Subject: Pressure sensing disc for our syringe pump extension set

We need an in-line pressure sensing disc for our 60 inch microbore extension set, about 2,000,000 a year. Ward nurses use a set once, for up to 96 hours. The pump must notice a blocked line early, and its sensor must never touch the drug.

The pump's holder is fixed. Its U-shaped slot, open at the bottom, snaps round a 17 mm round boss. The slot's lips are 3.5 mm thick, chamfered 2.5 mm along their outer edges, with a 9 mm notch at the top for the tube. The sensor's flat face is 15 mm across and sits 2.5 ±0.1 mm inside the lips. There is room for 30 mm across, 46 mm along the tube and 9 mm in depth. We bond a soft PVC tube into each end with solvent: 1.5 ±0.03 mm outside, 0.6 mm bore.

A rise of 30 mmHg must change the force on the sensor by at least 0.5 N. The disc must hold 1,500 mmHg in the pump, and 50 kPa while it is primed by hand outside it. Flow must continue with a thumb pressing on the disc. It may hold 0.2 mL at most and weigh 2.5 g at most.

Nurses load it with one fingertip, in the dark, so it must work either way up and stand a 30 N push. Each tube connection must stand 15 N for 15 s, as ISO 8536-4 asks, and sideways too.

The drug may touch neither glue nor DEHP. We sterilise with ethylene oxide at up to 55 °C. Wards work at 5 to 40 °C and wipe everything with alcohol.

We can pay 12 cents apiece, in bulk. The work goes to our medical PVC moulder. Its tools can have two side movements at most, and there is one operator for this line.

Regards,
Infusion sets purchasing

# The design

**What 30 mmHg is worth**

The alarm step is 30 mmHg, or 4 kPa. On the sensor's full 15 mm face that gives 0.004 × 177 mm² = 0.7 N. A 10 mm sensing area would give 0.3 N and miss the 0.5 N asked, so the moving surface should cover the whole sensor. It also has to be soft, because whatever force it carries itself is lost to the sensor.

The other cases are 1,500 mmHg (200 kPa) with the sensor behind the film, 50 kPa with nothing behind it, 15 N on a tube from any side, and 30 N from a fingertip.

**A passage that a thumb cannot shut**

The obvious layout is a shallow chamber under a soft film. At 1 mm deep and 15.2 mm across it holds 0.18 mL, and a film lifted by 0.4 mm adds about 0.07 mL, which is over the 0.2 mL limit. A thumb could also press the film to its floor.

Instead the film lies 0.05 mm off a solid raised face, and one groove is cut in that face. The groove is 1.6 mm wide and 0.9 mm deep with a round bottom, which gives 1.16 mm². A 3 N thumb over 100 mm² presses with 30 kPa. Taken as a clamped strip 1.6 mm wide, the film sags about 0.1 mm into the groove, even at its thinnest, so the groove stays open.

The two tube bores do not meet. Each ends in a window that rises to the face, so all the liquid passes under the film. The window's inner end slopes by 14 degrees. This turns the flow upward and leaves room behind it for a fingertip.

**Two pieces and no glue**

A clamping ring could hold the film, but it means a third moulding, another 2,000,000 parts a year and another station for one operator. Glue would touch the drug. At 12 cents, a heat weld between two pieces of the same plastic wins.

The tubes are PVC and are solvent bonded, so the body is rigid PVC and the film soft PVC, about 80 Shore A and free of DEHP. A polycarbonate body would be tougher, but it is an unlike plastic for the film weld. PVC also suits alcohol wipes and ethylene oxide at 55 °C.

**Stacking up from the holder's lips**

The lips bear on the flat back of a 22 mm flange. From there to the film's outer side is 1.2 mm of flange, 0.8 mm of raised face, 0.05 mm of gap and 0.25 mm of film: 2.3 mm. The sensor stands at 2.5 ±0.1 mm. With the face's height held within 0.1 mm, the film has 0 to 0.4 mm to travel while the flange bears on the lips.

Behind the flange a 17 mm hub fits the slot. Two wings, 27 mm over their ends, lie behind the lips. The gap between flange and wings is 3.8 mm at the wings' ridge and 4.6 mm at their edges, against a 3.5 mm lip. The thin edges therefore lead in, and the wings limit the disc's play toward the sensor to about 0.3 mm. Their R2 root blends clear the lips' chamfer, and the blends round the ports, about 6.5 mm wide, pass the 9 mm notch.

Everything repeats after half a turn, so either end can go up.

**A hollow hub for the fingertip**

A solid hub would weigh about 1.2 g more, bringing the disc to some 3.3 g, and its thick core would sink and cool slowly. The hub is therefore hollow from behind, with a 1.4 mm wall. A rib across the hollow encloses the windows and the inner ends of the bores. It is cut away in the middle to leave a pocket 5.5 mm deep, about 9 mm long between the rib's ends at its mouth and 7 mm at its floor. The nurse's fingertip goes in and pushes on whichever end is uppermost.

**Gripping a 1.5 mm tube**

Each port has a lead-in 2.1 mm wide, then a socket that narrows from 1.55 to 1.46 mm down to a stop 7 mm from the tip. A nominal tube is gripped over its last 2.9 mm, which presses the joint while the solvent sets. That area is π × 1.48 × 2.9 = 13 mm², so 15 N puts 1.1 MPa of shear on it.

The largest tube sets the narrow end. Unless it stretches lengthwise, its squeezed wall can only move inward. A 1.42 mm end, moulded 0.02 mm tight, could close a 1.53 mm tube. At 1.46 mm, moulded just as tight, the tube keeps a bore of √(0.6² − 1.53² + 1.44²) = 0.30 mm.

Outside, the port tapers from 4 mm at the root to 3.3 mm at the tip. This leaves a wall of about 0.9 mm where the socket begins, so that the long sleeve fills. A 15 N sideways pull bends the port most where its R2 root blend ends: 15 × 10.9 / 5.8 mm³ = 28 MPa, against a yield of about 45 at room temperature and roughly 35 at 40 °C.

**Moulding the body with two slides**

At this volume the body comes from a multi-cavity injection mould. The cavity forms the face, groove and windows, and the core forms the hollow back. Two slides, drawn along the ports, form the hub, the outsides of the ports, their bores and the flange's back. That uses both side movements.

The shape follows from this. The ports taper outward, and the wings thin by 7 degrees from the ridge where the slides meet. The windows have 2 degrees of draft and the hollow has 1. The flange's back has none, because it is the seat in both the pump and the welding nest.

**Forming and welding the film**

The film is pressure formed in a hollow tool and trimmed to 21.2 mm, which is 0.1 mm a side inside the flange's flat land. One thickness of 0.25 mm throughout suits calendered stock. The tool's grain embosses dimples 0.08 mm deep on the outer side. They soften the crown and keep it from sticking to the sensor. The wetted side stays smooth.

A bead on the flange, 19 mm across and about 0.17 mm high, concentrates the weld. The film's rim follows it. The raised face centres the film within 0.06 mm, so the operator needs no locating fixture for it.

**Order of assembly**

1. Set the body face up in a split nest that closes round the hub and supports the flange.
2. Lay the film over the raised face.
3. Weld the rim with a silicone-faced hot ring and let it cool.
4. Test with air for leaks and blockage, with the film supported.

Nothing is bought in except resin and film. The customer bonds the tubes and sterilises the set.

**Check against the brief**

- Room: met. 27 × 41.2 × 7.9 mm against 30 × 46 × 9.
- Holder fit: met on sizes. The snap force depends on the pump's fingers and is to be tested.
- Sensor force: 0.7 N against 0.5, less what the film carries. To be tested, also at 5 °C, where the film is stiffest. If it takes more than 0.2 N, it must be thinner or softer.
- 1,500 mmHg in the pump: only the shoulder is free. With a bulge of about 1.5 mm radius and 0.17 mm of film under a dimple, 0.2 × 1.5 / 0.17 = 1.8 MPa, against about 15. The film has ample margin; the weld, which also keeps the drug off the sensor, is to be tested.
- 50 kPa outside the pump: to be tested. The film swells by an estimated 3 mm. It would balloon at an estimated 150 to 200 kPa, no higher than the line's 200 kPa limit, so the set must be primed slowly with the line open. This hazard stays open: either the cap we ask about below holds the film, or the buyer must put that rule in the set's instructions.
- Flow under a thumb: met within the disc. Its narrowest passage is the 1.0 mm bore, 0.79 mm² against the tube's 0.28.
- Tube ends: to be tested. The socket squeezes a nominal tube's bore to about 0.49 mm at the stop, and the largest tube's, in the tightest socket, to about 0.30 mm. The smallest tube in the widest socket is 0.01 mm loose even at the stop, so the solvent alone must hold it. This is the weak spot of a gripping socket. Both extremes are to be bonded, then tested for flow and pull.
- Held volume: met in the pump. Groove 9, windows 30, bores 13 and slit 12 mm³ make 0.064 mL, and about 0.15 mL with the film out against the sensor. Missed during priming at 50 kPa, when a film swollen by 3 mm brings it to about 0.4 mL until a thumb presses it back. A thicker film won't bring that down far enough, so we ask the buyer: may the 0.2 mL count in the pump only, or is a cap that holds the film down, and that the nurse must take off before loading, worth a third moulding?
- Mass: met, about 2 g against 2.5.
- 15 N on a tube: 28 MPa sideways, and an estimated 39 MPa when pulled away from the pump. That is a thin margin at room temperature and a miss at 40 °C. The port's root and the hub wall round it must be thickened and worked out again before release. To be tested, with the bond.
- 30 N fingertip: an estimated 11 MPa on the rib's end, where the finger should push. If it lands on a wing instead, an estimated 34 MPa when centred on the strip beyond the flange, and more at the very edge, which is a miss in a warm ward. The wings must grow thicker toward the back, where the room's depth has 1.1 mm to spare. To be tested.
- Either way up: met, as half a turn changes nothing.
- No glue or DEHP: met by the choice of materials. The tube bonds use solvent only.
- Ethylene oxide, alcohol and 96 hours of use: suited to PVC, to be tested.
- 12 cents: not costed. Two pieces, one weld, PVC throughout and a hollow hub serve it.
- 2,000,000 a year with one operator: not shown. A single shift of some 2,000 hours leaves 3.6 s a disc, so the line needs several nests at once, and its cycle must be worked out.

**Still open**

- Priming volume and ballooning: the model below has no cap to hold the film down. Release waits for the buyer's answer.
- Strength at 40 °C: the thicker port roots, hub wall and wings are not in the model yet.

design.py (build123d, millimetres) builds the pieces and their assembly, and ends with product, the parts list, where each made piece names the folder of its shop programs. Its other words: bodies: what moves as one, the first standing still; joins: how the copies of a body hold; flexible: thin and springy; order: each copy with the way it comes from, and how far; part_of: the larger machine; yearly: how many are made in a year; spec: the ratings, loads, sizes and flows of such a product; tolerances: datums, sizes and fits that matter, by piece.

FILE: design.py
"""Pressure sensing disc of a syringe pump extension set: a moulded body under a welded film."""

from math import atan2, cos, hypot, radians, sin, tan

from build123d import *


# Body: ports along Y, wings along X, back on z = 0
DRAFT = 1
WALL = 1.2
INSIDE_R = 0.4
FLANGE_D = 22
FLANGE_Z = 6.8
FLANGE_EDGE_R = 0.3
FLANGE_ROOT_R = 0.1
FACE_D = 17.2
FACE_H = 0.8
FACE_FLANK = 30
FACE_EDGE_R = 0.9
TROUGH_R = 0.5
BEAD_D = 19
BEAD_W = 0.6
BEAD_H = 0.2
BEAD_TIP_R = 0.15
HUB_D = 17  # snaps between the fingers of the pump's holder
HUB_WALL = 1.4  # carries the wings
WING_SPAN = 27
WING_W = 11.4
WING_T = 1.7  # at the ridge, sized for a finger's push
WING_DRAFT = 7
WING_ROOT_R = 2
SEAM_H = 0.08
GROOVE_W = 1.6
GROOVE_DEPTH = 0.9
WINDOW_W = 1.8
WINDOW_L = 2.5
WINDOW_Y = 5.25
WINDOW_CORNER_R = 0.25
WINDOW_DRAFT = 2
WINDOW_RAMP = 14  # the inner end slopes toward the bore and leaves room for a fingertip behind it
RIB_D = 3.2
RIB_DRAFT = 5
RIB_WALL = 1
PORT_Z = 2.9
PORT_END = 20.6
PORT_TIP_D = 3.3
PORT_ROOT_D = 4
PORT_ROOT_R = 2  # blend into the hub, for a sideways pull on the tube
PORT_EDGE_R = 0.2
LEAD_IN_D = 2.1
LEAD_IN_DEPTH = 0.5
TUBE_D = 1.5  # soft PVC microbore tube, +-0.03, bore 0.6
SOCKET_MOUTH_D = TUBE_D + 0.05
SOCKET_D = TUBE_D - 0.04  # +-0.02 by pin gauge; grips a nominal tube's last 2.9 and leaves the largest one open
SOCKET_DEPTH = 7
BORE_D = 1.15
BORE_END_D = 1

# Membrane: underside of its rim on z = 0
FILM_T = 0.25
FILM_D = 21.2
FILM_GAP = 0.05  # the film lies slack on the face, which centres it
BEAD_FOOT_R = 0.3
DIMPLE_PITCH = 0.6
DIMPLE_FIELD_D = 17.2
DIMPLE_R = 0.3
DIMPLE_DEPTH = 0.08
RIM_ROWS_D = (20.2, 21)
RIM_ROW_DIMPLES = 108

# In the pump the transducer backs the crown, and only the narrow shoulder is free
# Out of it the film swells, as on all such discs: they are primed slowly with the line open, at 0.5 bar at most
RATED_BAR = 2


def slope(angle):
    return tan(radians(angle))


FACE_Z = FLANGE_Z + FACE_H
SEAT_Z = FLANGE_Z - WALL
CEILING_Z = FACE_Z - WALL
CROWN_Z = FACE_Z + FILM_GAP + FILM_T
SOCKET_STOP = PORT_END - SOCKET_DEPTH
WINDOW_IN, WINDOW_OUT = WINDOW_Y - WINDOW_L / 2, WINDOW_Y + WINDOW_L / 2
PUSH_Y = WINDOW_IN + (FACE_Z - PORT_Z) * slope(WINDOW_RAMP) - RIB_WALL  # the rib's end, level with the bore
FLAT_R = FACE_D / 2 - FACE_H * slope(FACE_FLANK) - FACE_EDGE_R * slope(45 - FACE_FLANK / 2)
BEAD = [((BEAD_D - BEAD_W) / 2, 0), (BEAD_D / 2, BEAD_H), ((BEAD_D + BEAD_W) / 2, 0)]
PORT_AXIS = Axis((0, 0, PORT_Z), (0, 1, 0))


def port_bores():
    """Lead-in, tube socket, stop shoulder and bore of both ports; each ends in its own window."""
    end = WINDOW_OUT - BORE_END_D / 2
    with BuildPart() as bores:
        with BuildSketch(Plane.XY.offset(PORT_Z)):
            Polygon((0, end), (BORE_END_D / 2, end), (BORE_D / 2, SOCKET_STOP), (SOCKET_D / 2, SOCKET_STOP),
                    (SOCKET_MOUTH_D / 2, PORT_END - LEAD_IN_DEPTH), (LEAD_IN_D / 2, PORT_END), (0, PORT_END), align=None)
        revolve(axis=PORT_AXIS)
        mirror(about=Plane.XZ)
    return bores.part


def face_channel():
    """Two windows from the face down to the bores, and the groove that stays open under a flattened film."""
    with BuildPart() as channel:
        with BuildSketch(Plane.XY.offset(FACE_Z)):
            with Locations((0, WINDOW_Y)):
                RectangleRounded(WINDOW_W, WINDOW_L, WINDOW_CORNER_R)
        extrude(amount=PORT_Z - BORE_D / 2 - FACE_Z, taper=WINDOW_DRAFT)
        split(bisect_by=Plane((0, WINDOW_IN, FACE_Z), z_dir=(0, 1, slope(WINDOW_RAMP))))
        mirror(about=Plane.XZ)
        with BuildSketch(Plane.XZ):
            with Locations((0, FACE_Z)):
                SlotOverall(2 * GROOVE_DEPTH, GROOVE_W, rotation=90)
        extrude(amount=WINDOW_Y, both=True)
    return channel.part


def hub_hollow():
    """The hub's open back, crossed by a rib that encloses bores, windows and groove."""
    rib_h = FACE_Z - PORT_Z
    with BuildPart() as hollow:
        with BuildSketch():
            Circle(HUB_D / 2 - HUB_WALL)
        extrude(amount=CEILING_Z, taper=DRAFT)
        # Round-backed rib, cut away between the windows so that a fingertip goes in and pushes on either end
        with BuildPart(mode=Mode.SUBTRACT) as rib:
            with BuildSketch(Plane.XZ):
                with BuildLine():
                    back = CenterArc((0, PORT_Z), RIB_D / 2, 180 + RIB_DRAFT, 180 - 2 * RIB_DRAFT)
                    Polyline(back @ 0, back @ 0 - (back % 0) * rib_h, back @ 1 + (back % 1) * rib_h, back @ 1)
                make_face()
            extrude(amount=HUB_D / 2, both=True)
            with BuildSketch(Plane.YZ) as relief:
                Trapezoid(2 * (PUSH_Y + PORT_Z * slope(WINDOW_RAMP)), CEILING_Z - GROOVE_DEPTH, 90 - WINDOW_RAMP,
                          align=(Align.CENTER, Align.MIN))
                fillet(relief.vertices().group_by(Axis.Y)[-1], INSIDE_R)
            extrude(amount=RIB_D, both=True, mode=Mode.SUBTRACT)
            fillet(rib.edges().filter_by(GeomType.ELLIPSE), INSIDE_R)
        wall = hollow.faces().filter_by(GeomType.CONE).edges().filter_by_position(Axis.Z, INSIDE_R, CEILING_Z - INSIDE_R)
        fillet(wall + hollow.edges().group_by(Axis.Z)[-1], INSIDE_R)
    return hollow.part


def body_outside():
    """The body before it is cored."""
    with BuildPart() as body:
        # Hub
        Cylinder(HUB_D / 2, 2 * FLANGE_Z)

        # Tapered ports, blended into the hub
        with BuildPart():
            with BuildSketch(Plane.XY.offset(PORT_Z)) as port:
                root = (HUB_D - WALL) / 2
                Polygon((0, root), (PORT_ROOT_D / 2, root), (PORT_TIP_D / 2, PORT_END), (0, PORT_END), align=None)
                fillet(port.vertices().group_by(Axis.Y)[-1].sort_by(Axis.X)[-1], PORT_EDGE_R)
            revolve(axis=PORT_AXIS)
            mirror(about=Plane.XZ)
        fillet(body.edges().filter_by(GeomType.BSPLINE), PORT_ROOT_R)
        Box(WING_SPAN, 2 * PORT_END, SEAT_Z, align=(Align.CENTER, Align.CENTER, Align.MIN), mode=Mode.INTERSECT)

        # Flange of one thickness: its flat back is the seat in the pump's holder and in the welding nest
        with BuildSketch(Plane.XY.offset(SEAT_Z)):
            Circle(FLANGE_D / 2)
        extrude(amount=WALL)
        fillet(body.faces().sort_by(Axis.Z)[-1].edges(), FLANGE_EDGE_R)
        seat = body.faces().filter_by(Plane.XY).sort_by(Axis.Z)[1]
        fillet(seat.inner_wires()[0].edges(), FLANGE_ROOT_R)

        # Raised face, its foot rounded like the film so that no ring of air stays there
        with BuildSketch(Plane.XY.offset(FLANGE_Z)):
            Circle(FACE_D / 2)
        extrude(amount=FACE_H, taper=FACE_FLANK)
        fillet(body.faces().sort_by(Axis.Z)[-1].edges(), FACE_EDGE_R)
        land = body.faces().filter_by(Plane.XY).sort_by(Axis.Z)[-2]
        fillet(land.inner_wires()[0].edges(), TROUGH_R)

        # Sealing bead, over which the film is welded
        with BuildSketch(Plane.XZ) as bead:
            with Locations((0, FLANGE_Z)):
                Polygon(*BEAD[::-1], align=None)
            fillet(bead.vertices().sort_by(Axis.Y)[-1], BEAD_TIP_R)
        revolve(axis=Axis.Z)

        # Wings, blended into the hub and thinning from a centre ridge to the edges that lead into the holder
        with BuildPart() as wings:
            with BuildSketch():
                Circle(WING_SPAN / 2)
                Rectangle(2 * WING_SPAN, FLANGE_D, mode=Mode.INTERSECT)
            extrude(amount=FLANGE_Z)
            split(bisect_by=Plane.XY.offset(WING_T).rotated((-WING_DRAFT, 0, 0)), keep=Keep.BOTTOM)
            with BuildSketch():
                Circle(HUB_D / 2)
            extrude(amount=FLANGE_Z)
            top = wings.faces().filter_by(lambda face: face.inner_wires())[0]
            fillet(top.inner_wires()[0].edges(), WING_ROOT_R)
            Box(2 * WING_SPAN, WING_W / 2, 2 * FLANGE_Z, align=(Align.CENTER, Align.MIN, Align.CENTER), mode=Mode.INTERSECT)
            mirror(about=Plane.XZ)

        # Witness line of the slides, drawn as a fine rib along the ridge
        with BuildSketch(Plane.YZ):
            with Locations((0, WING_T)):
                RegularPolygon(SEAM_H, 4)
        extrude(amount=WING_SPAN / 2 - SEAM_H, both=True)
    return body.part


def make_body():
    with BuildPart() as body:
        add(body_outside())
        add([hub_hollow(), face_channel(), port_bores()], mode=Mode.SUBTRACT)
    return body.part


def dimple_centres():
    """Staggered rows over the crown, which wrap round its shoulder."""
    shoulder_r = FACE_EDGE_R + FILM_GAP + FILM_T
    reach = shoulder_r + DIMPLE_R - DIMPLE_DEPTH
    rows = range(-round(DIMPLE_FIELD_D / DIMPLE_PITCH), round(DIMPLE_FIELD_D / DIMPLE_PITCH))
    for x, y in (((i + j / 2) * DIMPLE_PITCH, j * DIMPLE_PITCH * sin(radians(60))) for i in rows for j in rows):
        r, way = hypot(x, y), atan2(y, x)
        if r < DIMPLE_FIELD_D / 2:
            wrap = max(r - FLAT_R, 0) / shoulder_r
            r = min(r, FLAT_R) + reach * sin(wrap)
            yield r * cos(way), r * sin(way), FACE_H - FACE_EDGE_R + reach * cos(wrap)


def make_membrane():
    rise = FACE_H + FILM_GAP
    foot = FACE_D / 2 + FILM_GAP / cos(radians(FACE_FLANK))
    with BuildPart() as membrane:
        # Crown, shoulder, trough and a rim that follows the body's bead, all of one thickness
        with BuildSketch(Plane.XZ):
            with BuildLine():
                FilletPolyline((0, rise), (foot - rise * slope(FACE_FLANK), rise), (foot, 0), *BEAD, (FILM_D / 2, 0),
                               radius=(FACE_EDGE_R + FILM_GAP, TROUGH_R, BEAD_FOOT_R, BEAD_TIP_R, BEAD_FOOT_R))
                offset(amount=FILM_T, side=Side.LEFT)
            make_face()
        revolve(axis=Axis.Z)

        # Embossed dimples on the crown and on the rim outside the bead
        with Locations(*dimple_centres()):
            Sphere(DIMPLE_R, rotation=(0, -90, 0), mode=Mode.SUBTRACT)
        for row, d in enumerate(RIM_ROWS_D):
            with Locations((0, 0, FILM_T + DIMPLE_R - DIMPLE_DEPTH)):
                with PolarLocations(d / 2, RIM_ROW_DIMPLES, start_angle=row * 180 / RIM_ROW_DIMPLES):
                    Sphere(DIMPLE_R, rotation=(0, -90, 0), mode=Mode.SUBTRACT)
    return membrane.part


if __name__ == "__main__":
    assembly = Compound(children=[
        Location((0, 0, 0)) * make_body(),  # Body-1
        Location((0, 0, FLANGE_Z)) * make_membrane(),  # Membrane-1
    ])

product = {
    "name": "Pressure sensing disc",
    "yearly": 2000000,
    "part_of": "syringe pump extension set",
    "pieces": {
        "Body": {"folder": "body", "material": "PVC", "finish": "white plastic"},
        # Translucent soft PVC, about 80 Shore A and free of DEHP (rigid film would hide the pressure)
        "Membrane": {"folder": "membrane", "material": "PVC", "finish": "clear", "flexible": True},
    },
    "bodies": {"disc": ["Body-1", "Membrane-1"]},
    # Ring weld, the disc's only seal: a split nest closes round the hub and carries the flange's flat back
    # A silicone-faced hot ring fuses the rim to the bead and the land beside it; the edge sinks 0.1, drawn level
    "joins": [["Membrane-1", "Body-1", "weld"]],
    "order": [{"put": ["Body-1"]}, {"put": ["Membrane-1"], "from": [0, 0, 1], "travel": 10}],
    # The flange's back bears on the pump's holder, so the face's height over it sets how the film meets the transducer
    "tolerances": {"Body": {"datums": [[HUB_D / 2, WING_W / 2, SEAT_Z]],
                            "features": [{"at": [FLAT_R / 2, FLAT_R / 2, FACE_Z], "place": 0.1}]}},
    "spec": {
        "size": [WING_SPAN, 2 * PORT_END, CROWN_Z],
        "grams": 2,
        "mates": [],
        "wetted": ["Body-1", "Membrane-1"],
        "meets": ["water", "ethanol"],
        "range_c": [5, 40],
        "use": "held",
        "celsius": [-20, 55],  # shipping and ethylene oxide sterilising
        "drop_mm": 1000,
        "bar": RATED_BAR,
        "flows": [{"of": "water", "bar": RATED_BAR, "bore": 0.5,
                   "in": [0, LEAD_IN_DEPTH - PORT_END, PORT_Z], "out": [0, PORT_END - LEAD_IN_DEPTH, PORT_Z]}],
        "loads": [{"in": "Body-1", "bar": RATED_BAR}, {"in": "Membrane-1", "bar": RATED_BAR},
                  {"on": "Body-1", "newtons": 30, "way": [0, 1, 0], "at": [0, PUSH_Y, PORT_Z]},  # finger, loading
                  {"on": "Body-1", "newtons": 15, "way": [0, -1, 0], "at": [0, -PORT_END, PORT_Z]},  # pull on a tube
                  {"on": "Body-1", "newtons": 15, "way": [1, 0, 0], "at": [0, -PORT_END, PORT_Z]},  # the same, sideways
                  {"on": "Body-1", "newtons": 15, "way": [0, 0, -1], "at": [0, -PORT_END, PORT_Z]},  # the same, away from the pump
                  {"on": "Body-1", "newtons": 30, "way": [0, 0, 1], "at": [(WING_SPAN + FLANGE_D) / 4, 0, 0]}],  # finger on a wing
        "acts": [
            {"act": "lift", "mate": "bench", "grip": "Body-1", "at": [WING_SPAN / 2, 0, WING_T / 2],
             "by": ["weight"], "curve": [[0, 0.02], [50, 0.02]], "source": "worked"},
            {"act": "rub the swollen film flat to prime", "mate": "thumb", "from": 0, "to": 1,
             "grip": "Membrane-1", "at": [0, 0, CROWN_Z], "hold": "Body-1",
             "by": ["back pressure"], "curve": [[0, 0], [0.9, 1], [1, 3]], "source": "estimated"},
            {"act": "slide up into the pump until it snaps", "mate": "pump's disc holder", "from": 0, "to": 20,
             "grip": "Body-1", "at": [0, PUSH_Y, PORT_Z], "hold": "pump", "by": ["holder's snap fingers on the hub"],
             "curve": [[0, 0], [11, 2], [14, 20], [17, 5], [19, -3], [20, 20]], "source": "estimated"},
            {"act": "push down out of the pump", "mate": "pump's disc holder", "from": 20, "to": 0,
             "grip": "Body-1", "at": [0, -PUSH_Y, PORT_Z], "hold": "pump", "by": ["holder's snap fingers on the hub"],
             "curve": [[20, 0], [19, 20], [17, 5], [14, -3], [11, 2], [0, 0]], "source": "estimated"},
        ],
    },
}
